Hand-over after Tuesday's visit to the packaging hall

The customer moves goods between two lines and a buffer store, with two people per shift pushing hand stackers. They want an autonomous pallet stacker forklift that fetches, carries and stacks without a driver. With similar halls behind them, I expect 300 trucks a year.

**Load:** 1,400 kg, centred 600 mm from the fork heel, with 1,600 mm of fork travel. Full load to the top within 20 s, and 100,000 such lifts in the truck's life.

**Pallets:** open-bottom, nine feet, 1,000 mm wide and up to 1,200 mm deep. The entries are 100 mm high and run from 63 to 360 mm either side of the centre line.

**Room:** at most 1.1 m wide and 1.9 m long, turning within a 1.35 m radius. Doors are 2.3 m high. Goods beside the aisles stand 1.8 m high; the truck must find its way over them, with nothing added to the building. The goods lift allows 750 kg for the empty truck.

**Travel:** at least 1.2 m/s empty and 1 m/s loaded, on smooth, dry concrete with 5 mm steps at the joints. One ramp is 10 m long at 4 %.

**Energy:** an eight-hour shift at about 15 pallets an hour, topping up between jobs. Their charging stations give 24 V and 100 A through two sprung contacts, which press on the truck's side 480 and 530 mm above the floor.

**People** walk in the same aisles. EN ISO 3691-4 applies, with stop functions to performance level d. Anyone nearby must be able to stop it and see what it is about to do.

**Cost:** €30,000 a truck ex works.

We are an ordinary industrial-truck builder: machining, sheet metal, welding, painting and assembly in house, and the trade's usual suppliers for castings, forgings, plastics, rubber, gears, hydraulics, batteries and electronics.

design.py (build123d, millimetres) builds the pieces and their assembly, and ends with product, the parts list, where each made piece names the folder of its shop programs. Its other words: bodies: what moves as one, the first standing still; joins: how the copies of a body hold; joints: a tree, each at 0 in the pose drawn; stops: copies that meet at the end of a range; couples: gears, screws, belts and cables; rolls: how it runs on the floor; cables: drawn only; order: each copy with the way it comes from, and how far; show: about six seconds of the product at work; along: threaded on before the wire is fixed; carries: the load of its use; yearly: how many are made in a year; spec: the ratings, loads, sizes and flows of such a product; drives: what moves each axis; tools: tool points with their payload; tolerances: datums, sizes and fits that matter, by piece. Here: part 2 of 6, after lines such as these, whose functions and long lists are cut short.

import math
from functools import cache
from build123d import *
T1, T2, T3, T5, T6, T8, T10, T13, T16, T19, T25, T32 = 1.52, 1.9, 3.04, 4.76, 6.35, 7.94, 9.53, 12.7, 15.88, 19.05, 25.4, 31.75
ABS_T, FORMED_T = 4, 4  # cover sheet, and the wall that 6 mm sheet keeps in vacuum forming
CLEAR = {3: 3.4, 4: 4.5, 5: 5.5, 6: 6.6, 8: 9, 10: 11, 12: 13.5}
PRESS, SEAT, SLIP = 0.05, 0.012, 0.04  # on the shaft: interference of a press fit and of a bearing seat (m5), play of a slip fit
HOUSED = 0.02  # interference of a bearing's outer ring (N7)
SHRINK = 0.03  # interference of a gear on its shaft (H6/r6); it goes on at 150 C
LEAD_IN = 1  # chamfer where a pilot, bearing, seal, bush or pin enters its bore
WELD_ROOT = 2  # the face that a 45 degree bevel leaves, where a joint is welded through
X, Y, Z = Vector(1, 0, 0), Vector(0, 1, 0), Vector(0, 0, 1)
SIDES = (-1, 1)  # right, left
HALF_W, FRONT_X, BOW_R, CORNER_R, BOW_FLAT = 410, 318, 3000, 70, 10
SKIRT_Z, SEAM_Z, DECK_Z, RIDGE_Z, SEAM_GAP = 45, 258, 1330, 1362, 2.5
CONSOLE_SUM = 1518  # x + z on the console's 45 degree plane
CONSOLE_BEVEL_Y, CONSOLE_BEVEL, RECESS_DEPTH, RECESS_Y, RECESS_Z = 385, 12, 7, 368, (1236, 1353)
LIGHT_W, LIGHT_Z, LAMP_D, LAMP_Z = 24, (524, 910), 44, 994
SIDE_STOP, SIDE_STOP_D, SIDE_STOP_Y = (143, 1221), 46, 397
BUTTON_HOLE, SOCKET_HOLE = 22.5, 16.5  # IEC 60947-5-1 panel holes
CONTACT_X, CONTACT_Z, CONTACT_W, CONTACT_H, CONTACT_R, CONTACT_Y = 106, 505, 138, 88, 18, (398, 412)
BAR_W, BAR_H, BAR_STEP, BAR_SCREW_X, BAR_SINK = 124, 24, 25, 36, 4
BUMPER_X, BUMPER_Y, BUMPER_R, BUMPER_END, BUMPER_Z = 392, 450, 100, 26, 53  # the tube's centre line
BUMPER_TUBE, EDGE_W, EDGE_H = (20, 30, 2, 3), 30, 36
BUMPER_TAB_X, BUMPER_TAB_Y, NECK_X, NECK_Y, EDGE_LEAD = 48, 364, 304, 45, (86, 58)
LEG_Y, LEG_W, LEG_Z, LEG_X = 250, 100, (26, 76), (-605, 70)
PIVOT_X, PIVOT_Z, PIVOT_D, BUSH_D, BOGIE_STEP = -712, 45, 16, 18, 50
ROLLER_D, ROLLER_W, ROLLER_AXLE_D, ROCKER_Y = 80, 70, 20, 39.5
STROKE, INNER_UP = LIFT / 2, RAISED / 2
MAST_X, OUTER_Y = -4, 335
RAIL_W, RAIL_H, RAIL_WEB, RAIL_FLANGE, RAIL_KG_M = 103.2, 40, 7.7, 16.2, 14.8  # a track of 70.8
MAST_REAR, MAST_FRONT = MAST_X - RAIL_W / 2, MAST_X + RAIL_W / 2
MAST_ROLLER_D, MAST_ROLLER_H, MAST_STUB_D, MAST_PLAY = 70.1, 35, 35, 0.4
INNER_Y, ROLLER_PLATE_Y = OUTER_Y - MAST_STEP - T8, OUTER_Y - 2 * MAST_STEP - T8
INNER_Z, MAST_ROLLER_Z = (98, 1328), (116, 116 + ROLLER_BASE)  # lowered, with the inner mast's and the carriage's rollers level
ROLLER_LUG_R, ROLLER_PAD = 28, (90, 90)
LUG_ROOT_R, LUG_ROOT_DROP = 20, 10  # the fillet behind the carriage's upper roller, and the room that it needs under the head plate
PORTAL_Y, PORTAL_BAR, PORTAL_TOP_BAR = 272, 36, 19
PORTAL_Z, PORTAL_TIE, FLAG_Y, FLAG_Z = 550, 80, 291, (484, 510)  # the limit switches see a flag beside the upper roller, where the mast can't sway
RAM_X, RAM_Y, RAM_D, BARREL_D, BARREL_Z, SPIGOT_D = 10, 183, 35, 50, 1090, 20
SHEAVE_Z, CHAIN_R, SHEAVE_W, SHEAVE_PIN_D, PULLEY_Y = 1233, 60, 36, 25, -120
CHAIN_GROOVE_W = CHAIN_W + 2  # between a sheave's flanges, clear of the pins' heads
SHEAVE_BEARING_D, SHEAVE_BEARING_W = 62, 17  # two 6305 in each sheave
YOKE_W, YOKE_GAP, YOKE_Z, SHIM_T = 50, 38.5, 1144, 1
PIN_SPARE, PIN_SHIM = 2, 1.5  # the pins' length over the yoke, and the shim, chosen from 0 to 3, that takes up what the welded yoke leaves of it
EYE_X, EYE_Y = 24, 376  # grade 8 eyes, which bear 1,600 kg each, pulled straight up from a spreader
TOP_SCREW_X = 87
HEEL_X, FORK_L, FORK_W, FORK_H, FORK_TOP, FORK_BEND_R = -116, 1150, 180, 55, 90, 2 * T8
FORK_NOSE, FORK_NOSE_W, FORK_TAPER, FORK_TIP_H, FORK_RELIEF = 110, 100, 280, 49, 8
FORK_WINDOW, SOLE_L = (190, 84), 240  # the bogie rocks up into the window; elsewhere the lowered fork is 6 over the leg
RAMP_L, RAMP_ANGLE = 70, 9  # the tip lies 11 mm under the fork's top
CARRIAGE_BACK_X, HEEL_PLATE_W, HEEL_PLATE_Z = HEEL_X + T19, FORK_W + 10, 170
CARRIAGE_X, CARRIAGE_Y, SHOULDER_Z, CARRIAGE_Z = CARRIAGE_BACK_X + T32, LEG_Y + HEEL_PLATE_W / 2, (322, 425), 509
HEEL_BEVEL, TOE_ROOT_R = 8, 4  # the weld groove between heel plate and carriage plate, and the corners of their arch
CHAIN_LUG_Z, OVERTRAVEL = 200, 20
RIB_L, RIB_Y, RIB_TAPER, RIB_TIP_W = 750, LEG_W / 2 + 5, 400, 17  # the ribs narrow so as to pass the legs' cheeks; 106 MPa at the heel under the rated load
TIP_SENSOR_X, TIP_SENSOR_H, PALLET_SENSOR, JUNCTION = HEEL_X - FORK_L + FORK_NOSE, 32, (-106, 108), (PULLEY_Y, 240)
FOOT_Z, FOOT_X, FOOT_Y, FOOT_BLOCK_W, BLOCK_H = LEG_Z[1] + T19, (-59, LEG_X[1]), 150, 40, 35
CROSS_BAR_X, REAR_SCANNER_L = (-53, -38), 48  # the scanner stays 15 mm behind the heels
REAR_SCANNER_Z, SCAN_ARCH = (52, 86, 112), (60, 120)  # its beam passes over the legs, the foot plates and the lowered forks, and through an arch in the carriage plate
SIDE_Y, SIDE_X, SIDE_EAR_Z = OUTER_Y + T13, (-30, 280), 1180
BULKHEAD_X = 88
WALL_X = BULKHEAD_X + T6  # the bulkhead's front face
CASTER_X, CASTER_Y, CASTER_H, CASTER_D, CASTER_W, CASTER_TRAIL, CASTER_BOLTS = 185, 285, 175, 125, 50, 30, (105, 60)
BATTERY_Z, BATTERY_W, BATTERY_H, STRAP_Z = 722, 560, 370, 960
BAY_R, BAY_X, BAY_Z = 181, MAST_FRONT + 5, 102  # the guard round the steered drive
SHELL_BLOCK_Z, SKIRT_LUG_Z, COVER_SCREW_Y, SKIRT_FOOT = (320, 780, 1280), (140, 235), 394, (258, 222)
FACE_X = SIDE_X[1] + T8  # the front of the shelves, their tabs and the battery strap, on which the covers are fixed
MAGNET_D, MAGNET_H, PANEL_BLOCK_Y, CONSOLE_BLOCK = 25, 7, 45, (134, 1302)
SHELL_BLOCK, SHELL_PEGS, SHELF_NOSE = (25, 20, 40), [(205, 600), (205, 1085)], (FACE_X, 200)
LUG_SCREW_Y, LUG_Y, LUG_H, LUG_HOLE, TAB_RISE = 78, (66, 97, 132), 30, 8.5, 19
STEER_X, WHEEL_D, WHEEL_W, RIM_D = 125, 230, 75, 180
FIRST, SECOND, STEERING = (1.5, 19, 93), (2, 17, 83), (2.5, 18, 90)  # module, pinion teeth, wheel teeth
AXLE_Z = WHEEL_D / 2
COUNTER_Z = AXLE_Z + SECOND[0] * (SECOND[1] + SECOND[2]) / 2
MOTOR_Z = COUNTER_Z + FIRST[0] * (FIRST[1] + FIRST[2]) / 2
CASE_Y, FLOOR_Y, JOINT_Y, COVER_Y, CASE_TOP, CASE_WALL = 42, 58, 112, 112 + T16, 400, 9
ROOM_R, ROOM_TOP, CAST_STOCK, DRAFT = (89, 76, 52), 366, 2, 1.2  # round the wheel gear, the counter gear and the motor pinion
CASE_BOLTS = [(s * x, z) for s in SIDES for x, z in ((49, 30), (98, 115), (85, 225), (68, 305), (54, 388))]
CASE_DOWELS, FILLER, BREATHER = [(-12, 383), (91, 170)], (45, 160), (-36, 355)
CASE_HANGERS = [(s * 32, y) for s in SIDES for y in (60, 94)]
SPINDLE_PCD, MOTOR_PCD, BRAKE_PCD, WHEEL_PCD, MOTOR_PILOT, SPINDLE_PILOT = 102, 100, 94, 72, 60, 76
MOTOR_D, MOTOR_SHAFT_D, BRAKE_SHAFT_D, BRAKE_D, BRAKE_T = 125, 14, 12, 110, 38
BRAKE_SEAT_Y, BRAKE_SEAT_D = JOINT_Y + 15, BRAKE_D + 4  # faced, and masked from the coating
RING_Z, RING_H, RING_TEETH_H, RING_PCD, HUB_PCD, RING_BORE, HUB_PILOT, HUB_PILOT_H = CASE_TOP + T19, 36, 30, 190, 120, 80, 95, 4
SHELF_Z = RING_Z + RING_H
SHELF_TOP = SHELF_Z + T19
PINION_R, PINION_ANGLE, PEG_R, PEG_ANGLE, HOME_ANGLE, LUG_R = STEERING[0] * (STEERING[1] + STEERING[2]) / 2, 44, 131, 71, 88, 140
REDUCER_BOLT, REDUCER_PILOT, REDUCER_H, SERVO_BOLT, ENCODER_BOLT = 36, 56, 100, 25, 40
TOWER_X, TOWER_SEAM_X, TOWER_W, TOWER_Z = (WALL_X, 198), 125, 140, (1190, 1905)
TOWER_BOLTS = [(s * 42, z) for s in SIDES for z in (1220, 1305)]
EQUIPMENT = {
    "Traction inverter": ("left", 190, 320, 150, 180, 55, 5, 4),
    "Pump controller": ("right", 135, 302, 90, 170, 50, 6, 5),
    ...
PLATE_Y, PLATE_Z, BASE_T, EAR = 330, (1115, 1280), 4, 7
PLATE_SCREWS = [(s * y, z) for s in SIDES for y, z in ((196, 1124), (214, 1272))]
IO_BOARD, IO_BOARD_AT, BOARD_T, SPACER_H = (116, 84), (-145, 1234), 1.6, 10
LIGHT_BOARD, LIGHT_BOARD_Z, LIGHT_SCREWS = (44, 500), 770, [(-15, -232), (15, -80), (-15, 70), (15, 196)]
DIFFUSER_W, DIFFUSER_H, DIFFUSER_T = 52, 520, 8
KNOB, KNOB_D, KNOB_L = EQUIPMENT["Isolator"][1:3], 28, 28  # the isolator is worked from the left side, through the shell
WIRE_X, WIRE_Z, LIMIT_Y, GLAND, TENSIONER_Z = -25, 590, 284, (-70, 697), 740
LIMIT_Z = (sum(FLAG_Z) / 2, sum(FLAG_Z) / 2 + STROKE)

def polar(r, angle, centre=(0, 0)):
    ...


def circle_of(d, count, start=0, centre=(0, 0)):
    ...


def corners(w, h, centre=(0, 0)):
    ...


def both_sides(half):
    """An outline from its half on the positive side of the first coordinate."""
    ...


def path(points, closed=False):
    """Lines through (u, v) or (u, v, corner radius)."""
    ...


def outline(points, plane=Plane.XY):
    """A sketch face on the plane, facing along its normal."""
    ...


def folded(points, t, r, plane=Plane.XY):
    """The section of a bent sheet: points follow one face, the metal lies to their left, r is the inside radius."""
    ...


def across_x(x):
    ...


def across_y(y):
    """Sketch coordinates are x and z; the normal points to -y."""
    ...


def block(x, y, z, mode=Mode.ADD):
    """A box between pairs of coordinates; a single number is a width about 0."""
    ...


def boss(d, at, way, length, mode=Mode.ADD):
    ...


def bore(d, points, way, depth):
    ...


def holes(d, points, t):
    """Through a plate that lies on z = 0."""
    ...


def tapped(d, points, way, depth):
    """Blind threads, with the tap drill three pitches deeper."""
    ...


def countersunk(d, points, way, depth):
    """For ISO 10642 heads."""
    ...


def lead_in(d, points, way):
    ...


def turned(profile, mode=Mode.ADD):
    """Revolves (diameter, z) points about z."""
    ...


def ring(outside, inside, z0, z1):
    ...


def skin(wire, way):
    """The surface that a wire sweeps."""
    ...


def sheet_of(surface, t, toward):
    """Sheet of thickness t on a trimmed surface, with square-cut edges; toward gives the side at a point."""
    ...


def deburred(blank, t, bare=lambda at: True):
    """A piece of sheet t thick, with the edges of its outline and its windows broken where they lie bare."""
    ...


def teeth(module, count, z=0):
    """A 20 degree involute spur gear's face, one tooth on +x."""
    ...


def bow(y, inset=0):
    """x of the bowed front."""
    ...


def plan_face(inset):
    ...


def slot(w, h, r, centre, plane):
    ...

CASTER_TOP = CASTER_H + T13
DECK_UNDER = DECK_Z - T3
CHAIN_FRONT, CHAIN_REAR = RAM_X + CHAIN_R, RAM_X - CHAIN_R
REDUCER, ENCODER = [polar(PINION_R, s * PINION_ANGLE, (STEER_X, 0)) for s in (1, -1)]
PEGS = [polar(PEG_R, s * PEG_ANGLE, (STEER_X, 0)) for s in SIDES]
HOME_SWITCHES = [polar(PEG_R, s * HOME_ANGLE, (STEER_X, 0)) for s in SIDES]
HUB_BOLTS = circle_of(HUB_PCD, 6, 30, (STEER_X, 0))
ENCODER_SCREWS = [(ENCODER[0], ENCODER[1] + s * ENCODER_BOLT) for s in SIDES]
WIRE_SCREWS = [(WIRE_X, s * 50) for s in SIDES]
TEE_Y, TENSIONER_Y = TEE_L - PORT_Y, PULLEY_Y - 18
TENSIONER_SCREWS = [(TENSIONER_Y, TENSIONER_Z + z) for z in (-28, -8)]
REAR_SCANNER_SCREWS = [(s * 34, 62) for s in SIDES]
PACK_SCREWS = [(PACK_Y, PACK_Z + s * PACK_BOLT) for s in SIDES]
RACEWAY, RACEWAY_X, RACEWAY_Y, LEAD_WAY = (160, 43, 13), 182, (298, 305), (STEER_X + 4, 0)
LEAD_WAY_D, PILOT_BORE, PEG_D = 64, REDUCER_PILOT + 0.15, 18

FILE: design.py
def ears(name):
    """A unit's screws, about its centre."""
    w, h = EQUIPMENT[name][3:5]
    return corners(w - 2 * EAR, h - 2 * EAR) if w > 140 else [(s * (w / 2 - EAR), 0) for s in SIDES]


def ears_on(wall):
    return [(u + a, v + b) for name, (where, u, v, *_) in EQUIPMENT.items() if where == wall for a, b in ears(name)]


@cache
def make_foot_plate():
    """The lowest mast rollers dip into its window."""
    rear, front = FOOT_X
    window = (ROLLER_PLATE_Y - T16 - 6, OUTER_Y - RAIL_WEB)
    with BuildPart() as part:
        extrude(outline([(rear, FOOT_Y), (front - 25, FOOT_Y), (front, FOOT_Y + 25), (front, SIDE_Y), (rear, SIDE_Y)]), T19)
        extrude(slot(64, window[1] - window[0], 5, (MAST_X, sum(window) / 2), Plane.XY), T19, mode=Mode.SUBTRACT)
        holes(SPIGOT_D + 0.5, [(RAM_X, RAM_Y)], T19)
        bore(6, [(RAM_X, FOOT_Y, T19 / 2)], Y, RAM_Y - FOOT_Y)
    return part.part


@cache
def make_cross_bar():
    with BuildPart() as part:
        block(CROSS_BAR_X, 2 * LEG_Y - LEG_W, LEG_Z)
        bore(5, [(CROSS_BAR_X[0], *p) for p in REAR_SCANNER_SCREWS], X, CROSS_BAR_X[1] - CROSS_BAR_X[0])
        bore(12, [(CROSS_BAR_X[0], 140, 62)], X, CROSS_BAR_X[1] - CROSS_BAR_X[0])  # cable way
    return part.part


def upright(z0, z1):
    """A mast rail with its back on y = 0, open toward +y."""
    w, track = RAIL_W / 2, RAIL_W / 2 - RAIL_FLANGE
    extrude(outline(both_sides([(w, 0, 4), (w, RAIL_H, 2), (track, RAIL_H, 2), (track, RAIL_WEB, 3)]), Plane.XY.offset(z0)), z1 - z0)


@cache
def make_outer_upright():
    """The rollers leave no room for a bead inside, so the flanges' feet are bevelled, to be welded through from outside."""
    w, bevel = RAIL_W / 2, RAIL_FLANGE - WELD_ROOT
    with BuildPart() as part:
        upright(FOOT_Z, DECK_Z)
        for s in SIDES:
            extrude(outline([(s * w, FOOT_Z), (s * w, FOOT_Z + bevel), (s * (w - bevel), FOOT_Z)], Plane.XZ), -RAIL_H, mode=Mode.SUBTRACT)
    return part.part


def side_plate(side):
    rear, front = SIDE_X
    ear = [(MAST_REAR + 8, DECK_UNDER), (MAST_REAR + 8, SIDE_EAR_Z, 20), (rear, SIDE_EAR_Z - 40, 20)]  # backs the rail's web where the roller bears at full lift
    with BuildPart() as part:
        extrude(outline([(rear, FOOT_Z), (FOOT_X[1], FOOT_Z), (FOOT_X[1], CASTER_TOP), (front, CASTER_TOP), (front, 1210, 20), (front + 1210 - DECK_UNDER, DECK_UNDER), *ear]), T13)
        extrude(slot(110, 290, 30, (185, 910), Plane.XY), T13, mode=Mode.SUBTRACT)
        extrude(slot(70, 44, 15, (215, 1200), Plane.XY), T13, mode=Mode.SUBTRACT)  # cable way
        holes(44, [SIDE_STOP], T13)
        holes(8.5, SHELL_PEGS, T13)
        holes(5, ears_on("left") + ears_on("outside") if side > 0 else ears_on("right"), T13)
        tapped(6, [(front, STRAP_Z, T13 / 2)], -X, 14)
        if side < 0:
            extrude(slot(70, 70, 12, (CONTACT_X + 25, CONTACT_Z + 4), Plane.XY), T13, mode=Mode.SUBTRACT)
        else:
            extrude(slot(44, 54, 6, KNOB, Plane.XY), T13, mode=Mode.SUBTRACT)  # the isolator's terminals
    return part.part


@cache
def make_right_side_plate():
    return deburred(side_plate(-1), T13)


@cache
def make_left_side_plate():
    return deburred(side_plate(1), T13)


@cache
def make_caster_shelf():
    with BuildPart() as part:
        extrude(outline([(FOOT_X[1], 205, 20), (SIDE_X[1], 205, 10), (SIDE_X[1], SIDE_Y + 10, 30), (FOOT_X[1], SIDE_Y + 10)]), T13)
        holes(CLEAR[10], corners(*CASTER_BOLTS, (CASTER_X, CASTER_Y)), T13)
        holes(8, [SKIRT_FOOT], T13)
    return part.part


def shelf_front():
    return [(SIDE_X[1], OUTER_Y), (SIDE_X[1], SHELF_NOSE[1] + 20), SHELF_NOSE]


def shelf_outline(half):
    return outline([*half, *[(x, -y, *r) for x, y, *r in reversed(half)]])


@cache
def make_drive_shelf():
    with BuildPart() as part:
        extrude(shelf_outline([(-24, RAM_Y + 16), (BAY_X, RAM_Y + 16), (BAY_X, INNER_Y + 7), (MAST_FRONT, INNER_Y + 7), (MAST_FRONT, OUTER_Y), *shelf_front()]), T19)
        extrude(outline([(0, -200), (0, 200), (-100, 200), (-100, -200)]).intersect(Face(Wire.make_circle(BAY_R, Plane((STEER_X, 0, 0))))).faces(), T19, dir=Z)
        for s in SIDES:
            extrude(slot(*RACEWAY, (RACEWAY_X, s * RACEWAY_Y[0]), Plane.XY), T19, mode=Mode.SUBTRACT)
        holes(BARREL_D + 1, [(RAM_X, s * RAM_Y) for s in SIDES], T19)
        holes(CLEAR[12], [(CHAIN_FRONT, s * RAM_Y) for s in SIDES], T19)
        holes(LEAD_WAY_D, [LEAD_WAY], T19)
        holes(CLEAR[10], HUB_BOLTS, T19)
        holes(HUB_PILOT, [(STEER_X, 0)], HUB_PILOT_H + 0.5)  # bored in one holding with the pinions' pilots, as they set the gears' centres
        lead_in(HUB_PILOT, [(STEER_X, 0, 0)], Z)
        holes(PILOT_BORE, [REDUCER, ENCODER], T19)
        holes(6, [*corners(2 * REDUCER_BOLT, 2 * REDUCER_BOLT, REDUCER), *ENCODER_SCREWS, *WIRE_SCREWS], T19)
        holes(PEG_D, PEGS, T19)
        holes(12, HOME_SWITCHES, T19)  # M12x1
    return part.part


@cache
def make_bay_guard():
    """Shuts the drive bay toward the mast."""
    bend = 20
    turn = math.degrees(math.acos((BAY_X - bend - STEER_X) / (BAY_R + bend)))
    centre, edges = polar(BAY_R + bend, turn, (STEER_X, 0)), []
    for s in SIDES:
        a, b, c, d = [Vector(x, s * y) for x, y in (*[polar(bend, t, centre) for t in (turn - 180, turn / 2 - 90, 0)], (BAY_X, OUTER_Y))]
        edges += [Edge.make_three_point_arc(a, b, c), Edge.make_line(c, d)]
    line = Wire.combine([*edges, Edge.make_three_point_arc(a, (STEER_X - BAY_R, 0), (a.X, -a.Y))])[0]
    with BuildPart() as part:
        add(sheet_of(skin(Pos(0, 0, BAY_Z) * line, Z * (SHELF_Z - BAY_Z)), T2, lambda p: X))
    return part.part


STOP_PEG = [(0, -51), (16.5, -51), (17.5, -50.5), (17.5, -1), (PEG_D + PRESS, 0), (PEG_D + PRESS, T19), (22, T19), (22, 22.5), (21, 23), (0, 23)]


@cache
def make_stop_peg():
    with BuildPart() as part:
        turned(STOP_PEG)
    return part.part


@cache
def make_battery_shelf():
    with BuildPart() as part:
        extrude(shelf_outline([(WALL_X, OUTER_Y), *shelf_front()]), T6)
        for s in SIDES:
            extrude(slot(*RACEWAY, (RACEWAY_X, s * RACEWAY_Y[1]), Plane.XY), T6, mode=Mode.SUBTRACT)
        extrude(slot(96, 96, 10, REDUCER, Plane.XY), T6, mode=Mode.SUBTRACT)
    return part.part


@cache
def make_bulkhead():
    arch = lambda y, high: [(y - 22, SHELF_TOP), (y - 22, SHELF_TOP + high, 12), (y + 22, SHELF_TOP + high, 12), (y + 22, SHELF_TOP)]
    with BuildPart() as part:
        extrude(outline([(-OUTER_Y, SHELF_TOP), *arch(TEE_Y, 64), *arch(90, 34), (OUTER_Y, SHELF_TOP), (OUTER_Y, DECK_UNDER), (-OUTER_Y, DECK_UNDER)]), T6)
        holes(CLEAR[10], TOWER_BOLTS + PACK_SCREWS, T6)
        holes(CLEAR[6], [(s * CONSOLE_BLOCK[0], CONSOLE_BLOCK[1]) for s in SIDES], T6)
        holes(6, PLATE_SCREWS, T6)
        holes(5, ears_on("bay") + TENSIONER_SCREWS, T6)
        holes(12, [(LIMIT_Y, z) for z in LIMIT_Z], T6)  # M12x1
        holes(12, [GLAND], T6)  # M12x1.5
    return part.part


@cache
def wing_blank():
    with BuildPart() as part:
        block((SIDE_Y, HALF_W - ABS_T - 0.5), (SKIRT_Z, DECK_Z - T19), (0, T5))
        holes(CLEAR[6], [(COVER_SCREW_Y, z) for z in SHELL_BLOCK_Z + SKIRT_LUG_Z], T5)
    return part.part


@cache
def make_wing():
    return deburred(wing_blank(), T5)


@cache
def make_eye_pad():
    with BuildPart() as part:
        block((0, 150), (SIDE_Y, HALF_W - ABS_T - 0.5), (0, T19))
        holes(12, [(EYE_X, EYE_Y)], T19)
        holes(CLEAR[6], [(TOP_SCREW_X, COVER_SCREW_Y)], T19)
    return part.part


DECK_W = SIDE_Y - TOWER_W / 2 - 2


@cache
def make_deck():
    with BuildPart() as part:
        extrude(folded([(BULKHEAD_X, DECK_UNDER), (150, DECK_UNDER), (150, RIDGE_Z - 2)], T3, T3, Plane.XZ), DECK_W / 2, both=True)
    return part.part


@cache
def make_panel_tab():
    with BuildPart() as part:
        extrude(outline(both_sides([(15, -TAB_RISE), (15, LUG_H / 2, 6)])), T8)
        holes(6, [(0, 0)], T8)
    return part.part


def bracket(w, long, high):
    """A channel whose feet stand on z = 0."""
    extrude(folded([(w / 2, 0), (w / 2, high), (-w / 2, high), (-w / 2, 0)], T3, T3, Plane.YZ), long / 2, both=True)


@cache
def make_stop_bracket():
    with BuildPart() as part:
        bracket(64, 50, SIDE_STOP_Y - SIDE_Y)
        holes(BUTTON_HOLE, [(0, 0)], SIDE_STOP_Y - SIDE_Y)
    return part.part


BAR_STUDS = [(BAR_SCREW_X, s * BAR_STEP) for s in SIDES]
CONTACT_SCREWS = [(0, 0), (52, 0)]
CONTACT_T = CONTACT_Y[1] - CONTACT_Y[0]


@cache
def make_contact_bracket():
    with BuildPart() as part:
        bracket(CONTACT_H + 16, CONTACT_W, CONTACT_Y[0] - SIDE_Y)
        holes(24, BAR_STUDS, CONTACT_Y[0] - SIDE_Y)
        holes(CLEAR[5], CONTACT_SCREWS, CONTACT_Y[0] - SIDE_Y)
    return part.part


@cache
def make_contact_plate():
    with BuildPart() as part:
        extrude(slot(CONTACT_W, CONTACT_H, CONTACT_R, (0, 0), Plane.XY), CONTACT_T)
        with BuildSketch(Plane.XY.offset(CONTACT_T)):
            with Locations(*[(0, s * BAR_STEP) for s in SIDES]):
                SlotOverall(BAR_W + 0.6, BAR_H + 0.6)
        extrude(amount=-BAR_SINK, mode=Mode.SUBTRACT)
        holes(12.5, BAR_STUDS, CONTACT_T)
        holes(6, CONTACT_SCREWS, 9)  # heat-set M5
        with Locations(*[(*p, 9) for p in CONTACT_SCREWS]):
            Cone(3, 0, 1.8, align=(Align.CENTER, Align.CENTER, Align.MIN), mode=Mode.SUBTRACT)
    return part.part


LUG_SEAT = 10  # the cable's lug stands 7 mm clear of the bracket
CONTACT_BUSH = [(CLEAR[6], BAR_SINK - CONTACT_T), (12, BAR_SINK - CONTACT_T), (12, 0), (18, 0), (18, LUG_SEAT), (CLEAR[6], LUG_SEAT)]


@cache
def make_contact_bush():
    """Carries the current and the stud's force through the plastic, from the bar to the cable's lug."""
    with BuildPart() as part:
        turned(CONTACT_BUSH)
    return part.part


@cache
def make_contact_bar():
    with BuildPart() as part:
        with BuildSketch():
            SlotOverall(BAR_W, BAR_H)
        extrude(amount=T6)
        countersunk(6, [(BAR_SCREW_X, 0, T6)], -Z, T6)
    return part.part


BLOCK_Y = LEG_Y + (LEG_W + FOOT_BLOCK_W) / 2
TUBE_INSIDE = BUMPER_TUBE[0] / 2


@cache
def make_foot_block():
    """Beside the leg, under the mast."""
    with BuildPart() as part:
        block(FOOT_X, FOOT_BLOCK_W, (0, BLOCK_H))
    return part.part


@cache
def make_bumper_lug():
    root = BLOCK_Y + FOOT_BLOCK_W / 2 - BUMPER_TAB_Y
    with BuildPart() as part:
        extrude(outline([(-16, root), (16, root), (16, 16, 8), (-16, 16, 8)]), T10)
        holes(CLEAR[8], [(0, 0)], T10)
    return part.part


@cache
def make_bumper_arm():
    with BuildPart() as part:
        extrude(outline([(-20, -20, 8), (20, -20, 8), (20, BUMPER_Y - TUBE_INSIDE - BUMPER_TAB_Y), (-20, BUMPER_Y - TUBE_INSIDE - BUMPER_TAB_Y)]), T10)
        holes(8, [(0, 0)], T10)
    return part.part


@cache
def make_bumper_tongue():
    with BuildPart() as part:
        extrude(outline([(NECK_X - 12, -70, 8), (BUMPER_X - TUBE_INSIDE, -70), (BUMPER_X - TUBE_INSIDE, 70), (NECK_X - 12, 70, 8)]), T6)
        holes(8, [(NECK_X, s * NECK_Y) for s in SIDES], T6)
    return part.part


@cache
def make_neck_lug():
    with BuildPart() as part:
        extrude(plan_face(T3), T10, dir=Z)
        block((NECK_X - 11, FRONT_X), 130, (0, T10), Mode.INTERSECT)
        holes(CLEAR[8], [(NECK_X, s * NECK_Y) for s in SIDES], T10)
    return part.part


NECK_RIB_Y = 58


@cache
def make_neck_rib():
    """Stiffens the skirt between the scanners' mouths."""
    with BuildPart() as part:
        extrude(outline([(0, 0), (-19, 0), (-19, 130), (-6, 195), (0, 195)]), T6)
    return part.part


@cache
def make_skirt_foot():
    x, y = SKIRT_FOOT
    with BuildPart() as part:
        extrude(plan_face(T3), T6, dir=Z)
        block((x - 13, FRONT_X), (y - 14, y + 14), (0, T6), Mode.INTERSECT)
        holes(CLEAR[8], [SKIRT_FOOT], T6)
    return part.part


@cache
def make_skirt_lug():
    with BuildPart() as part:
        block((-12, HALF_W - T3 - COVER_SCREW_Y), 30, (0, T6))
        holes(6, [(0, 0)], T6)
    return part.part


STRAP_SCREWS = [s * 200 for s in SIDES]


@cache
def make_battery_strap():
    with BuildPart() as part:
        extrude(slot(2 * SIDE_Y + 4, 40, 5, (0, 0), Plane.XY), T8)
        holes(CLEAR[6], [(y, 0) for y in (*STRAP_SCREWS, *[s * (OUTER_Y + T13 / 2) for s in SIDES])], T8)
        holes(6, [(s * LUG_SCREW_Y, 0) for s in SIDES], T8)
    return part.part


IO_SCREWS = corners(IO_BOARD[0] - 9, IO_BOARD[1] - 9)


@cache
def make_electrical_plate():
    notch = TOWER_W / 2 + 5
    with BuildPart() as part:
        extrude(outline(both_sides([(PLATE_Y, PLATE_Z[0], 6), (PLATE_Y, PLATE_Z[1], 6), (notch, PLATE_Z[1], 6), (notch, TOWER_Z[0] - 5, 6)])), T6)
        holes(CLEAR[6], PLATE_SCREWS, T6)
        holes(5, ears_on("plate"), T6)
        holes(3, [(IO_BOARD_AT[0] + u, IO_BOARD_AT[1] + v) for u, v in IO_SCREWS], T6)
    return part.part


INSERT_D, INSERT_L = 7, 12  # heat-set M6
PANEL_BLOCK_X = FACE_X + MAGNET_H


@cache
def make_shell_block():
    long, w, h = SHELL_BLOCK
    with BuildPart() as part:
        block(2 * (HALF_W - ABS_T - COVER_SCREW_Y), h, (0, long))
        bore(INSERT_D, [(0, 0, 0)], Z, long)
    return part.part


@cache
def make_peg_block():
    long, w, h = SHELL_BLOCK
    with BuildPart() as part:
        block(w, h, (0, long))
        bore(8.1, [(0, 0, 0)], Z, long)
    return part.part


@cache
def make_panel_block():
    """Carries a magnet; its other end is cut to the bow."""
    w = SHELL_BLOCK[1] / 2
    with BuildPart() as part:
        extrude(outline([(0, -w), *[(bow(PANEL_BLOCK_Y + y, FORMED_T) - PANEL_BLOCK_X, y) for y in (-w, w)], (0, w)]), 15, both=True)
        revolve(outline([(0, 0), (0, INSERT_D / 2), (14, INSERT_D / 2), (16.1, 0)]), Axis.X, mode=Mode.SUBTRACT)
    return part.part


@cache
def make_console_block():
    reach = CONSOLE_SUM - (RECESS_DEPTH + FORMED_T) * math.sqrt(2) - CONSOLE_BLOCK[1] - WALL_X
    with BuildPart() as part:
        extrude(outline([(0, -15), (reach + 15, -15), (reach - 15, 15), (0, 15)], Plane.XZ), SHELL_BLOCK[1] / 2, both=True)
        revolve(outline([(0, 0), (0, INSERT_D / 2), (20, INSERT_D / 2), (22.1, 0)]), Axis.X, mode=Mode.SUBTRACT)
    return part.part


@cache
def make_diffuser():
    """Both lenses stand on one flange."""
    with BuildPart() as part:
        extrude(slot(DIFFUSER_W, DIFFUSER_H, 8, (0, 0), Plane.XY), DIFFUSER_T)
        with BuildSketch(Plane.XY.offset(DIFFUSER_T)):
            with Locations((0, sum(LIGHT_Z) / 2 - LIGHT_BOARD_Z)):
                SlotOverall(LIGHT_Z[1] - LIGHT_Z[0] - 1, LIGHT_W - 1, rotation=90)
            with Locations((0, LAMP_Z - LIGHT_BOARD_Z)):
                Circle(LAMP_D / 2 - 0.5)
        extrude(amount=4)
        holes(3, LIGHT_SCREWS, DIFFUSER_T)
    return part.part


@cache
def make_light_board():
    with BuildPart() as part:
        extrude(slot(*LIGHT_BOARD, 2, (0, 0), Plane.XY), BOARD_T)
        holes(3.2, LIGHT_SCREWS, BOARD_T)
    return part.part


@cache
def make_io_board():
    with BuildPart() as part:
        extrude(slot(*IO_BOARD, 2, (0, 0), Plane.XY), BOARD_T)
        holes(3.2, IO_SCREWS, BOARD_T)
    return part.part


# ---------------------------------------------------------------- inner mast

HEAD_Z, HEAD_Y = INNER_Z[1] - T13, INNER_Y - RAIL_H  # the head plate lies between the rails' tops
YOKE_HALF = YOKE_GAP / 2 + T10


@cache
def make_inner_upright():
    with BuildPart() as part:
        upright(*INNER_Z)
    return part.part


@cache
def make_roller_pad():
    """Carries a roller's moment past the rail's web to its flanges."""
    (w, h), low = ROLLER_PAD, INNER_Z[0] - MAST_ROLLER_Z[0]
    with BuildPart() as part:
        extrude(outline(both_sides([(ROLLER_LUG_R - 10, -ROLLER_LUG_R, 8), (ROLLER_LUG_R, low, 8), (w / 2, low, 6), (w / 2, low + h, 10)])), T8)
        holes(MAST_STUB_D, [(0, 0)], T8)
    return part.part


@cache
def head_plate_blank():
    """At full lift the carriage's roller plates rise through the notches in its ends, and the wire arm through the one in its back."""
    with BuildPart() as part:
        block(RAIL_W, 2 * HEAD_Y, (0, T13))
        for s in SIDES:
            extrude(slot(2 * ROLLER_LUG_R + 10, 2 * (HEAD_Y - ROLLER_PLATE_Y + T16 + 4), 4, (0, s * HEAD_Y), Plane.XY), T13, mode=Mode.SUBTRACT)
        extrude(slot(2 * (WIRE_X + 16 - MAST_REAR), 28, 6, (-RAIL_W / 2, 0), Plane.XY), T13, mode=Mode.SUBTRACT)
    return part.part

@cache
def make_head_plate():
    return deburred(head_plate_blank(), T13)


@cache
def portal_blank():
    inside, window = PORTAL_Y - PORTAL_BAR, (PORTAL_Z + PORTAL_TIE, INNER_Z[1] - PORTAL_TOP_BAR)
    with BuildPart() as part:
        extrude(outline(both_sides([(inside, PORTAL_Z, 10), (inside, FLAG_Z[0]), (FLAG_Y, FLAG_Z[0]), (FLAG_Y, FLAG_Z[1]), (PORTAL_Y, FLAG_Z[1], 4), (PORTAL_Y, INNER_Z[1])])), T10)
        extrude(slot(2 * inside, window[1] - window[0], 10, (0, sum(window) / 2), Plane.XY), T10, mode=Mode.SUBTRACT)
    return part.part


@cache
def make_portal():
    return deburred(portal_blank(), T10)


@cache
def make_yoke_cheek():
    with BuildPart() as part:
        block(YOKE_W, (YOKE_Z, HEAD_Z), (0, T10))
        holes(SHEAVE_PIN_D, [(0, SHEAVE_Z)], T10)
        lead_in(SHEAVE_PIN_D, [(0, SHEAVE_Z, T10)], -Z)
    return part.part


@cache
def make_yoke_block():
    with BuildPart() as part:
        block(YOKE_W, YOKE_GAP, (0, T19))
        holes(SPIGOT_D + 0.5, [(0, 0)], T19)
        bore(6, [(-YOKE_W / 2, 0, T19 / 2)], X, YOKE_W / 2)
    return part.part


SHEAVE_SEAT_D, SHEAVE_SHOULDER = SHEAVE_BEARING_D - HOUSED, SHEAVE_W / 2 - SHEAVE_BEARING_W
SHEAVE = [(55, -SHEAVE_SHOULDER), (SHEAVE_SEAT_D, -SHEAVE_SHOULDER), (SHEAVE_SEAT_D, 0.5 - SHEAVE_W / 2), (SHEAVE_BEARING_D + 1, -SHEAVE_W / 2), (122, -SHEAVE_W / 2), (124, 1 - SHEAVE_W / 2), (124, -CHAIN_GROOVE_W / 2), (108, -CHAIN_GROOVE_W / 2)]  # seats for two 6305
SHEAVE += [(d, -z) for d, z in reversed(SHEAVE)]
PIN_D, PIN_GROOVE = SHEAVE_PIN_D - SLIP, -YOKE_HALF - PIN_SPARE
PIN_SHANK = [(0, -35), (PIN_D - 1, -35), (PIN_D, -34.5), (PIN_D, PIN_GROOVE - 1.3), (23.9, PIN_GROOVE - 1.3), (23.9, PIN_GROOVE), (PIN_D, PIN_GROOVE), (PIN_D, YOKE_HALF), (32, YOKE_HALF)]  # DIN 471 groove
SHEAVE_PIN = [*PIN_SHANK, (32, 33), (31, 33.5), (0, 33.5)]
PULLEY_AT, PULLEY_W = RAM_Y + PULLEY_Y, 20
PULLEY_END = PULLEY_AT + PULLEY_W / 2 + 0.3
PULLEY_PIN = [*PIN_SHANK, (32, PULLEY_END - 20.6), (19.9, PULLEY_END - 20.6), (19.9, PULLEY_END), (19, PULLEY_END), (19, PULLEY_END + 1.3), (19.9, PULLEY_END + 1.3), (19.9, PULLEY_END + 4), (18.9, PULLEY_END + 4.5), (0, PULLEY_END + 4.5)]
PULLEY = [(20.1, -PULLEY_W / 2), (128, -PULLEY_W / 2), (128, -5), (114, -5), (114, 5), (128, 5), (128, PULLEY_W / 2), (20.1, PULLEY_W / 2)]


@cache
def make_sheave():
    with BuildPart() as part:
        turned(SHEAVE)
    return part.part


@cache
def make_sheave_pin():
    with BuildPart() as part:
        turned(SHEAVE_PIN)
    return part.part


@cache
def make_pulley_pin():
    with BuildPart() as part:
        turned(PULLEY_PIN)
    return part.part


@cache
def make_cable_pulley():
    with BuildPart() as part:
        turned(PULLEY)
    return part.part


# ---------------------------------------------------------------- carriage

FORK_UNDER, FORK_LOW = FORK_TOP - T8, FORK_TOP - FORK_H
JUNCTION_SCREWS = [(JUNCTION[0], JUNCTION[1] + s * 38) for s in SIDES]
TIP_SCREWS = [(TIP_SENSOR_X - HEEL_X + 12, s * 16) for s in SIDES]
FORK_CABLE_X, FORK_CABLE_Y, FORK_CABLE_Z = -24, 135, (60, 118)
FORK_INSIDE, SOLE_X = FORK_W / 2 - T8, FORK_NOSE - FORK_L + FORK_TAPER
SOLE_ANGLE = math.degrees(math.atan2(FORK_H - FORK_TIP_H, FORK_TAPER))


def toes(y):
    """The lower edge of a plate that straddles the leg at y."""
    w, r = HEEL_PLATE_W / 2, 2
    return [(y - w, FORK_LOW, r), (y - RIB_Y, FORK_LOW, r), (y - RIB_Y, FORK_UNDER, TOE_ROOT_R), (y + RIB_Y, FORK_UNDER, TOE_ROOT_R), (y + RIB_Y, FORK_LOW, r), (y + w, FORK_LOW, r)]


@cache
def make_heel_plate():
    """Doubles the carriage plate where a fork's moment enters it: 111 MPa in the toes under the rated load."""
    w, land = HEEL_PLATE_W / 2, T19 - HEEL_BEVEL
    with BuildPart() as part:
        extrude(outline([*toes(0), (w, HEEL_PLATE_Z, 10), (-w, HEEL_PLATE_Z, 10)]), T19)
        # Its arch and its sides lie flush with the carriage plate, and are bevelled for the weld
        extrude(slot(2 * RIB_Y, 2 * FORK_UNDER, TOE_ROOT_R, (0, 0), Plane.XY.offset(land)), HEEL_BEVEL, taper=-45, mode=Mode.SUBTRACT)
        for s in SIDES:
            extrude(outline([(s * w, land), (s * w, T19), (s * (w - HEEL_BEVEL), T19)], Plane.XZ), -HEEL_PLATE_Z, mode=Mode.SUBTRACT)
    return part.part


@cache
def carriage_plate_blank():
    arch = [(*SCAN_ARCH, 15), (SCAN_ARCH[0], FORK_TOP, 8)]
    with BuildPart() as part:
        extrude(outline(both_sides([*arch, (LEG_Y - HEEL_PLATE_W / 2, FORK_TOP, 8), *toes(LEG_Y), (CARRIAGE_Y, SHOULDER_Z[0], 10), (290, SHOULDER_Z[1]), (260, CARRIAGE_Z, 10)])), T32)
        extrude(slot(390, 165, 30, (0, 382), Plane.XY), T32, mode=Mode.SUBTRACT)
        holes(12, [PALLET_SENSOR], T32)  # M12x1
        tapped(5, [(*p, T32) for p in JUNCTION_SCREWS], -Z, 9)
        holes(20, [(s * FORK_CABLE_Y, FORK_CABLE_Z[1]) for s in SIDES], T32)
    return part.part


@cache
def make_carriage_plate():
    return deburred(carriage_plate_blank(), T32)


@cache
def roller_plate_blank():
    r, low, high = ROLLER_LUG_R, FOOT_Z + 7, HEAD_Z - STROKE - OVERTRAVEL - LUG_ROOT_DROP
    rear, front, bottom, top = MAST_X - r, MAST_X + r, MAST_ROLLER_Z[0] - r, MAST_ROLLER_Z[1] + r
    with BuildPart() as part:
        extrude(outline([(CARRIAGE_X, low), (rear, low, 5), (rear + low - bottom, bottom, 15), (front, bottom, 25), (front, top, 27), (rear, top, 27), (rear, high, LUG_ROOT_R), (CARRIAGE_X, high)]), T16)
        holes(MAST_STUB_D, [(MAST_X, z) for z in MAST_ROLLER_Z], T16)
    return part.part


@cache
def make_roller_plate():
    return deburred(roller_plate_blank(), T16)


@cache
def make_wire_arm():
    """Holds the height encoder's wire."""
    rear, front, top = CARRIAGE_BACK_X + 5, CARRIAGE_X - 5, WIRE_Z + 22
    with BuildPart() as part:
        extrude(outline([(rear, CARRIAGE_Z), (front, CARRIAGE_Z), (front, WIRE_Z, 10), (WIRE_X + 10, WIRE_Z), (WIRE_X + 10, top, 5), (rear, top, 20)]), T13)
        tapped(6, [(WIRE_X, WIRE_Z, T13 / 2)], Y, 14)
    return part.part


@cache
def make_chain_lug():
    with BuildPart() as part:
        extrude(outline([(CARRIAGE_X, -28), (CHAIN_REAR + 20, -28, 12), (CHAIN_REAR + 20, 28, 12), (CARRIAGE_X, 28)]), T19)
        holes(CLEAR[12], [(CHAIN_REAR, 0)], T19)
    return part.part


@cache
def fork_blank():
    """An inverted channel from the heel at x = 0; its top is z = 0. Its nose is as wide as its flanges, and is tapered and bent down."""
    w, end, flat, knee = FORK_W / 2, FORK_NOSE - FORK_L, FORK_INSIDE - FORK_BEND_R - 2, RAMP_L - FORK_L
    nose, shoulder = Plane(Pos(knee, 0, 0) * Rot(0, -RAMP_ANGLE / 2, 0)), end - FORK_RELIEF - 4 - knee
    with BuildPart() as part:
        extrude(folded([(end, 0), (knee, 0), polar(RAMP_L, 180 + RAMP_ANGLE, (knee, 0))], T8, FORK_BEND_R, Plane.XZ), w, both=True)
        for s in SIDES:
            extrude(outline([(shoulder, s * w), (-RAMP_L - 1, s * FORK_NOSE_W / 2), (-RAMP_L - 1, s * w)], nose), 3 * T8, both=True, mode=Mode.SUBTRACT)
            block((end - FORK_RELIEF, end), (s * flat, s * w), (-T8, 0), Mode.SUBTRACT)
        fillet([e for e in part.edges() if e.center().X < 5 - FORK_L and e.length < 2 * T8], 20)
        extrude(folded([(w, -FORK_H), (w, 0), (-w, 0), (-w, -FORK_H)], T8, FORK_BEND_R, Plane.YZ), end)
        extrude(outline([(SOLE_X, -FORK_H), (end, -FORK_H), (end, -FORK_TIP_H)], Plane.XZ), w, both=True, mode=Mode.SUBTRACT)
        extrude(slot(*FORK_WINDOW, 12, (PIVOT_X - HEEL_X, 0), Plane.XY), -T8, mode=Mode.SUBTRACT)
        countersunk(4, [(*p, 0) for p in TIP_SCREWS], -Z, T8)
        bore(8, [(FORK_CABLE_X, -w, FORK_CABLE_Z[0] - FORK_TOP)], Y, FORK_W)  # cable way
    return part.part


@cache
def make_fork():
    """Its heel is bevelled from outside, to be welded through."""
    w, bevel, r = FORK_W / 2, T8 - WELD_ROOT, FORK_BEND_R + T8
    heel = Plane.YZ * path([(w, -FORK_H), (w, 0, r), (-w, 0, r), (-w, -FORK_H)])
    with BuildPart() as part:
        add(deburred(fork_blank(), T8))
        sweep(outline([(0, w), (-bevel, w), (0, w - bevel)], Plane.XY.offset(-FORK_H)), heel, mode=Mode.SUBTRACT)
    return part.part


@cache
def fork_rib_blank():
    """Lies flat along the lower edge of a fork's flange."""
    with BuildPart() as part:
        extrude(outline([(0, RIB_Y), (0, FORK_INSIDE), (-RIB_L, FORK_INSIDE), *[(-x, FORK_INSIDE - RIB_TIP_W) for x in (RIB_L, RIB_TAPER)]]), T19)
    return part.part


@cache
def make_fork_rib():
    return deburred(fork_rib_blank(), T19)


@cache
def fork_sole_blank():
    """A skid that closes the fork beyond the leg. Low and far out, it also keeps the empty truck's load rollers down in a stop."""
    with BuildPart() as part:
        block((-SOLE_L, 0), 2 * FORK_INSIDE, (0, T25))
    return part.part


@cache
def make_fork_sole():
    return deburred(fork_sole_blank(), T25)


# ---------------------------------------------------------------- drive unit
# Shafts and gears are drawn about z, which becomes y in the unit; the case stands as in the unit.

SECOND_Y, FIRST_Y, COUNTER_HUB_Y, SEAL_Y = (60, 85), (89, 107), (87, 111), JOINT_Y + LEAD_IN
WHEEL_GEAR_Y, WHEEL_SEAT_D, GEAR_SEAT_D, ENCODER_SHAFT_D = (54, 102), 30, 25, 10
SEAL_D, SEAL_W, PINION_Y = 30, 7, (88, 108)
END_CAP_D, END_CAP_W, END_CAP_Y = 30, 4, CASE_Y - 0.5  # shuts the bore through which an anvil backs the countershaft
TAPER_Y, TAPER_W, FLANGE_Y = (-8, 36), 18, (-30, -20)
SEAL_LAND_D, SEAL_LAND_Y = 45, (-19.5, -9)  # plunge ground, without lead, for the wheel's lip seal to DIN 3760
CUP_D, CONE_D, COUNTER_SEAT_D, DOWEL_SLIP = 62 - HOUSED, 35 + SEAT, 40, 6.1  # 32007 in N7 and on m5, 6203 in H7
SPINDLE = [(54, 10), (CUP_D, 10), (CUP_D, -17.5), (63, -18), (78, -18), (80, -17), (80, 30), (124, 30), (124, CASE_Y), (SPINDLE_PILOT - SLIP, CASE_Y), (SPINDLE_PILOT - SLIP, 56), (74, 57), (63, 57), (CUP_D, 56.5), (CUP_D, TAPER_Y[1]), (54, TAPER_Y[1])]
WHEEL_SHAFT = [(0, -38), (38, -38), (40 - SLIP, -37), (40 - SLIP, FLANGE_Y[0]), (100, FLANGE_Y[0]), (100, FLANGE_Y[1]), (46, FLANGE_Y[1]), *[(SEAL_LAND_D, y) for y in SEAL_LAND_Y], (43, TAPER_Y[0]), (CONE_D, TAPER_Y[0]), (CONE_D, 52.5), (34, 53), (WHEEL_SEAT_D + SHRINK, 53), (WHEEL_SEAT_D + SHRINK, 100), (WHEEL_SEAT_D - 2, 101), (0, 101)]
WHEEL_HUB = [(40, -40), (RIM_D - 8, -40), (RIM_D - 2, -WHEEL_W / 2), (RIM_D, 1 - WHEEL_W / 2), (RIM_D, WHEEL_W / 2 - 1), (RIM_D - 2, WHEEL_W / 2), (158, WHEEL_W / 2), (156, WHEEL_W / 2 - 1), (156, FLANGE_Y[0]), (41, FLANGE_Y[0]), (40, FLANGE_Y[0] - 0.5)]
tip_d = lambda module, count: module * (count + 2)
WHEEL_GEAR = [(WHEEL_SEAT_D, WHEEL_GEAR_Y[0] + 1), (WHEEL_SEAT_D + 2, WHEEL_GEAR_Y[0]), (44, WHEEL_GEAR_Y[0]), (44, SECOND_Y[0]), *[(tip_d(*SECOND[::2]), y) for y in SECOND_Y], (50, SECOND_Y[1]), (50, WHEEL_GEAR_Y[1]), (WHEEL_SEAT_D + 1, WHEEL_GEAR_Y[1]), (WHEEL_SEAT_D, WHEEL_GEAR_Y[1] - 0.5)]
COUNTERSHAFT = [(0, 46.5), (16, 46.5), (17 + SEAT, 47), (17 + SEAT, FLOOR_Y), (23, FLOOR_Y), (23, 59), (tip_d(*SECOND[:2]), 59), (tip_d(*SECOND[:2]), COUNTER_HUB_Y[0]), (GEAR_SEAT_D + SHRINK, COUNTER_HUB_Y[0]), (GEAR_SEAT_D + SHRINK, COUNTER_HUB_Y[1] - 1), (GEAR_SEAT_D - 2, COUNTER_HUB_Y[1]), (17 + SEAT, COUNTER_HUB_Y[1]), (17 + SEAT, 123), (16, 123.5), (0, 123.5)]
COUNTER_GEAR = [(GEAR_SEAT_D, COUNTER_HUB_Y[0] + 1), (GEAR_SEAT_D + 2, COUNTER_HUB_Y[0]), (44, COUNTER_HUB_Y[0]), (44, FIRST_Y[0]), *[(tip_d(*FIRST[::2]), y) for y in FIRST_Y], (44, FIRST_Y[1]), (44, COUNTER_HUB_Y[1]), (GEAR_SEAT_D + 1, COUNTER_HUB_Y[1]), (GEAR_SEAT_D, COUNTER_HUB_Y[1] - 0.5)]
MOTOR_PINION = [(MOTOR_SHAFT_D, PINION_Y[0] + 0.5), (MOTOR_SHAFT_D + 1, PINION_Y[0]), *[(tip_d(*FIRST[:2]), y) for y in PINION_Y], (MOTOR_SHAFT_D, PINION_Y[1])]
PINION_H, PINION_Z = 28, RING_Z + 2
STEERING_PINION = [(20, 0), (tip_d(*STEERING[:2]), 0), (tip_d(*STEERING[:2]), PINION_H), (21, PINION_H), (20, PINION_H - 0.5)]
ENCODER_PINION = [(ENCODER_SHAFT_D, 0), (tip_d(*STEERING[:2]), 0), (tip_d(*STEERING[:2]), 16), (26, 16), (26, PINION_H), (ENCODER_SHAFT_D, PINION_H)]
KEYS = {30: (8, 7, 4, 3.3), 25: (8, 7, 4, 3.3), 20: (6, 6, 3.5, 2.8), 14: (5, 5, 3, 2.3), 12: (4, 4, 2.5, 1.8), 10: (3, 3, 1.8, 1.4)}  # DIN 6885 by shaft: width, height, depth in shaft and hub
WHEEL_KEY, COUNTER_KEY, BRAKE_KEY = (77, 45), (98.5, 20), (140, 18)  # middle, length
# The shrink fits carry the drive's peak; alone, each pair of keys would bear 120 and 95 MPa at that peak, and 67 and 51 under the brake.
BEARING_SPACER = ring(44, 35.2, 0, TAPER_Y[1] - TAPER_Y[0] - TAPER_W)


def cut_teeth(module, count, z0, z1):
    gaps = Face(Wire.make_circle(tip_d(module, count) / 2 + 2, Plane.XY.offset(z0))).cut(teeth(module, count, z0)).face()
    extrude(gaps, z1 - z0, dir=Z, mode=Mode.SUBTRACT)


def hub_keyway(d):
    block((0, d / 2 + KEYS[d][3]), KEYS[d][0], (-200, 200), Mode.SUBTRACT)


def two_keyways(d):
    block(d + 2 * KEYS[d][3], KEYS[d][0], (-200, 200), Mode.SUBTRACT)


def key_face(d, middle, length):
    """A round-ended key's outline, on the floor of its keyway."""
    return slot(KEYS[d][0], length, KEYS[d][0] / 2, (0, middle), across_x(d / 2 - KEYS[d][2]))


@cache
def make_spindle():
    with BuildPart() as part:
        turned(SPINDLE)
        bore(CLEAR[8], [(*p, 30) for p in circle_of(SPINDLE_PCD, 6)], Z, CASE_Y - 30)
    return part.part


@cache
def make_wheel_shaft():
    with BuildPart() as part:
        turned(WHEEL_SHAFT)
        for turn in (0, 180):
            extrude(Rot(0, 0, turn) * key_face(WHEEL_SEAT_D, *WHEEL_KEY), 10, mode=Mode.SUBTRACT)
        bore(10, [(*p, FLANGE_Y[0]) for p in circle_of(WHEEL_PCD, 5)], Z, FLANGE_Y[1] - FLANGE_Y[0])
        tapped(8, [(0, 0, WHEEL_SHAFT[-1][1])], -Z, 24)
    return part.part


@cache
def make_bearing_spacer():
    """Clamped between the cones; ground to suit, it sets the bearings' play."""
    with BuildPart() as part:
        turned(BEARING_SPACER)
    return part.part


@cache
def make_shaft_washer():
    with BuildPart() as part:
        boss(44, (0, 0, 0), Z, T8)
        countersunk(8, [(0, 0, T8)], -Z, T8)
    return part.part


@cache
def make_pinion_washer():
    with BuildPart() as part:
        turned(ring(28, CLEAR[6], 0, T5))
    return part.part


@cache
def make_wheel_hub():
    with BuildPart() as part:
        turned(WHEEL_HUB)
        bore(CLEAR[10], [(*p, FLANGE_Y[0]) for p in circle_of(WHEEL_PCD, 5)], -Z, 10)
    return part.part


@cache
def make_wheel_gear():
    with BuildPart() as part:
        turned(WHEEL_GEAR)
        cut_teeth(*SECOND[::2], *SECOND_Y)
        two_keyways(WHEEL_SEAT_D)
    return part.part


@cache
def make_countershaft():
    with BuildPart() as part:
        turned(COUNTERSHAFT)
        cut_teeth(*SECOND[:2], 59, COUNTER_HUB_Y[0])
        for turn in (0, 180):
            extrude(Rot(0, 0, turn) * key_face(GEAR_SEAT_D, *COUNTER_KEY), 10, mode=Mode.SUBTRACT)
    return part.part


@cache
def make_counter_gear():
    with BuildPart() as part:
        turned(COUNTER_GEAR)
        cut_teeth(*FIRST[::2], *FIRST_Y)
        two_keyways(GEAR_SEAT_D)
    return part.part


@cache
def make_motor_pinion():
    with BuildPart() as part:
        turned(MOTOR_PINION)
        cut_teeth(*FIRST[:2], *PINION_Y)
        hub_keyway(MOTOR_SHAFT_D)
    return part.part


@cache
def make_steering_pinion():
    with BuildPart() as part:
        turned(STEERING_PINION)
        cut_teeth(*STEERING[:2], 0, PINION_H)
        hub_keyway(20)
    return part.part


@cache
def make_encoder_pinion():
    with BuildPart() as part:
        turned(ENCODER_PINION)
        cut_teeth(*STEERING[:2], 0, 16)
        hub_keyway(ENCODER_SHAFT_D)
    return part.part


def pear(more):
    """The gear room's outline, grown by more."""
    low, mid, top = [r + more for r in ROOM_R]
    with BuildSketch() as hull:
        with Locations((0, AXLE_Z)):
            Circle(low)
        with Locations((0, COUNTER_Z)):
            Circle(mid)
        lean = math.asin((low - mid) / (COUNTER_Z - AXLE_Z))
        flank = [(r * math.cos(lean), z + r * math.sin(lean)) for r, z in ((low, AXLE_Z), (mid, COUNTER_Z))]
        high = CASE_TOP + CAST_STOCK + 1 if more else ROOM_TOP
        add(outline(both_sides([*flank, (top, MOTOR_Z + 30, 200), (top, high, 12 + more / 3)])))
    return hull.sketch.face()


def case_outline(y):
    """The joint face's rim with its screw bosses."""
    with BuildSketch() as rim:
        add(pear(CASE_WALL))
        with Locations(*[p for p in CASE_BOLTS + CASE_DOWELS if p[1] < ROOM_TOP]):
            Circle(9)
        offset(amount=11)  # out and back in blends each boss at R11
        offset(amount=-11)
    return across_y(y) * rim.sketch.face()


on_case = lambda points, y: [(x, y, z) for x, z in points]
SPINDLE_SCREWS = circle_of(SPINDLE_PCD, 6, 90, (0, AXLE_Z))
MOTOR_SCREWS = circle_of(MOTOR_PCD, 4, 45, (0, MOTOR_Z))
BRAKE_SCREWS = circle_of(BRAKE_PCD, 3, 90, (0, MOTOR_Z))


@cache
def case_casting():
    """Parted at its back, with stock on the joint face and the top."""
    mouth = JOINT_Y + CAST_STOCK
    with BuildPart() as part:
        extrude(case_outline(mouth), mouth - CASE_Y, taper=-DRAFT)
        extrude(across_y(mouth) * pear(0), mouth - FLOOR_Y, taper=DRAFT, mode=Mode.SUBTRACT)
        fillet([e for e in part.edges() if abs(e.center().Y - FLOOR_Y) < 0.01], 3)
    return part.part


@cache
def make_gear_case():
    with BuildPart() as part:
        add(case_casting())
        block(300, (CASE_Y, JOINT_Y), (0, CASE_TOP), Mode.INTERSECT)
        wall = FLOOR_Y - CASE_Y
        bore(SPINDLE_PILOT, [(0, CASE_Y, AXLE_Z)], Y, wall)
        bore(MOTOR_PILOT, [(0, CASE_Y, MOTOR_Z)], Y, wall)
        bore(COUNTER_SEAT_D, [(0, FLOOR_Y, COUNTER_Z)], -Y, 12)
        bore(END_CAP_D, [(0, CASE_Y, COUNTER_Z)], Y, wall)
        lead_in(END_CAP_D, [(0, CASE_Y, COUNTER_Z)], Y)
        lead_in(SPINDLE_PILOT, [(0, CASE_Y, AXLE_Z)], Y)
        lead_in(MOTOR_PILOT, [(0, CASE_Y, MOTOR_Z)], Y)
        lead_in(COUNTER_SEAT_D, [(0, FLOOR_Y, COUNTER_Z)], -Y)
        bore(8, on_case(SPINDLE_SCREWS, CASE_Y), Y, wall)
        bore(CLEAR[8], on_case(MOTOR_SCREWS, CASE_Y), Y, wall)
        tapped(6, on_case(CASE_BOLTS, JOINT_Y), -Y, 16)
        bore(6, on_case(CASE_DOWELS, JOINT_Y), -Y, 12)
        tapped(10, [(*p, CASE_TOP) for p in CASE_HANGERS], -Z, 20)
    return part.part


@cache
def cover_plate():
    """The cover before it is faced for the brake."""
    t = COVER_Y - JOINT_Y
    with BuildPart() as part:
        extrude(case_outline(JOINT_Y), t, dir=Y)
        block(300, 300, (CASE_TOP - 1, CASE_TOP + 10), Mode.SUBTRACT)
        bore(COUNTER_SEAT_D, [(0, JOINT_Y, COUNTER_Z)], Y, 12)
        bore(32, [(0, JOINT_Y, COUNTER_Z)], Y, 13)
        bore(SEAL_D, [(0, JOINT_Y, MOTOR_Z)], Y, LEAD_IN + SEAL_W)  # DIN 3760 seal, on the motor's plain shaft
        bore(MOTOR_SHAFT_D + 4, [(0, JOINT_Y, MOTOR_Z)], Y, t)
        lead_in(COUNTER_SEAT_D, [(0, JOINT_Y, COUNTER_Z)], Y)
        lead_in(SEAL_D, [(0, JOINT_Y, MOTOR_Z)], Y)
        bore(CLEAR[6], on_case(CASE_BOLTS, JOINT_Y), Y, t)
        bore(DOWEL_SLIP, on_case(CASE_DOWELS, JOINT_Y), Y, 12)
        bore(5, on_case(BRAKE_SCREWS, JOINT_Y), Y, t)
        bore(12, on_case([FILLER], JOINT_Y), Y, t)
        bore(10, on_case([BREATHER], JOINT_Y), Y, t)
    return part.part


@cache
def make_gear_cover():
    with BuildPart() as part:
        add(deburred(cover_plate(), T16))
        bore(BRAKE_SEAT_D, [(0, BRAKE_SEAT_Y, MOTOR_Z)], Y, COVER_Y - BRAKE_SEAT_Y)
    return part.part


RING_SCREWS = circle_of(RING_PCD, 6, 30)


@cache
def make_steering_plate():
    with BuildPart() as part:
        with BuildSketch():
            Circle(114)
            add(outline([(-100, -12), (-100, 12), (-LUG_R, 12, 4), (-LUG_R, -12, 4)]))  # meets the stop pegs
            Circle(RING_BORE / 2, mode=Mode.SUBTRACT)
        extrude(amount=T19)
        countersunk(10, [(*p, T19) for p in CASE_HANGERS], -Z, T19)
        holes(8, RING_SCREWS, T19)
    return part.part


# ---------------------------------------------------------------- standard parts

HEADS = {3: (5.5, 2.5), 4: (7, 3), 5: (8.5, 4), 6: (10, 5), 8: (13, 6), 10: (16, 8), 12: (18, 10)}  # head, key
DOMES = {3: (5.7, 1.65, 2), 4: (7.6, 2.2, 2.5), 5: (9.5, 2.75, 3), 6: (10.5, 3.3, 4), 8: (14, 4.4, 5)}  # head, height, key
BEARINGS = {"6203": (17, 24.4, 40, 12), "6204": (20, 28.6, 47, 14), "6305": (SHEAVE_PIN_D, 36.6, SHEAVE_BEARING_D, SHEAVE_BEARING_W), "32007": (35, 47, 62, TAPER_W)}


def hexagon(across, z0, z1, mode=Mode.ADD):
    extrude(outline(circle_of(across / math.cos(math.pi / 6), 6), Plane.XY.offset(z0)), z1 - z0, mode=mode)


def shank(d, length):
    return [(0, -length), (d - 1, -length), (d, 0.5 - length)]


@cache
def cap_screw(d, length):
    head, key = HEADS[d]
    with BuildPart() as part:
        turned([*shank(d, length), (d, 0), (head, 0), (head, 0.9 * d), (head - 0.2 * d, d), (0, d)])
        hexagon(key, 0.45 * d, d, Mode.SUBTRACT)
    return part.part


@cache
def button_screw(d, length):
    head, high, key = DOMES[d]
    with BuildPart() as part:
        turned([*shank(d, length), (d, 0), (head, 0), (head, 0.15 * high), (0.8 * head, 0.6 * high), (0.45 * head, high), (0, high)])
        hexagon(key, 0.35 * high, high, Mode.SUBTRACT)
    return part.part


@cache
def flat_screw(d, length):
    with BuildPart() as part:
        turned([*shank(d, length), (d, -0.62 * d), (2.24 * d, 0), (0, 0)])
        hexagon(0.6 * d, -0.44 * d, 0, Mode.SUBTRACT)
    return part.part


@cache
def flange_screw(d, length):
    with BuildPart() as part:
        turned([(0, 0), (2.27 * d, 0), (2.27 * d, 0.2 * d), (0, 0.2 * d)])
        add(button_screw(d, length))
    return part.part


@cache
def set_screw(d, length):
    with BuildPart() as part:
        turned([*shank(d, length), (d, 0), (0, 0)])
        hexagon(d / 2, -d / 2, 0, Mode.SUBTRACT)
    return part.part


@cache
def nut(d, across, high, collar=0):
    with BuildPart() as part:
        hexagon(across, 0, high)
        if collar:
            boss(across - 1, (0, 0, high), Z, collar)
        holes(d, [(0, 0)], high + collar)
    return part.part


@cache
def sleeve(outside, inside, z0, z1):
    with BuildPart() as part:
        turned(ring(outside, inside, z0, z1))
    return part.part


@cache
def dowel(d, length):
    with BuildPart() as part:
        turned([(0, 0), (0.8 * d, 0), (d, 0.1 * d), (d, length - 0.1 * d), (0.8 * d, length), (0, length)])
    return part.part


def inner_ring(name):
    inside, middle, outside, w = BEARINGS[name]
    return sleeve(middle, inside, 0, w)


def outer_ring(name):
    inside, middle, outside, w = BEARINGS[name]
    return sleeve(outside, middle + 0.2, 0, w)


@cache
def circlip(groove, outside):
    with BuildPart() as part:
        turned(ring(outside, groove, 0, 1.2 if groove > 15 else 1))
        block((0, outside), 3, 10, Mode.SUBTRACT)
    return part.part


@cache
def key(d, middle, length):
    with BuildPart() as part:
        extrude(key_face(d, middle, length), KEYS[d][1])
    return part.part


# ---------------------------------------------------------------- bought units

@cache
def make_load_roller():
    w, seat = ROLLER_W / 2, 47 - HOUSED
    with BuildPart() as part:
        turned([(seat, -w), (ROLLER_D, -w, 3), (ROLLER_D, w, 3), (seat, w), (seat, w - 14), (41, w - 14), (41, 14 - w), (seat, 14 - w)])
    return part.part


KINGPIN = [(0, 138), (24, 138), (24, 152), (50, 152), (50, 160), (0, 160)]
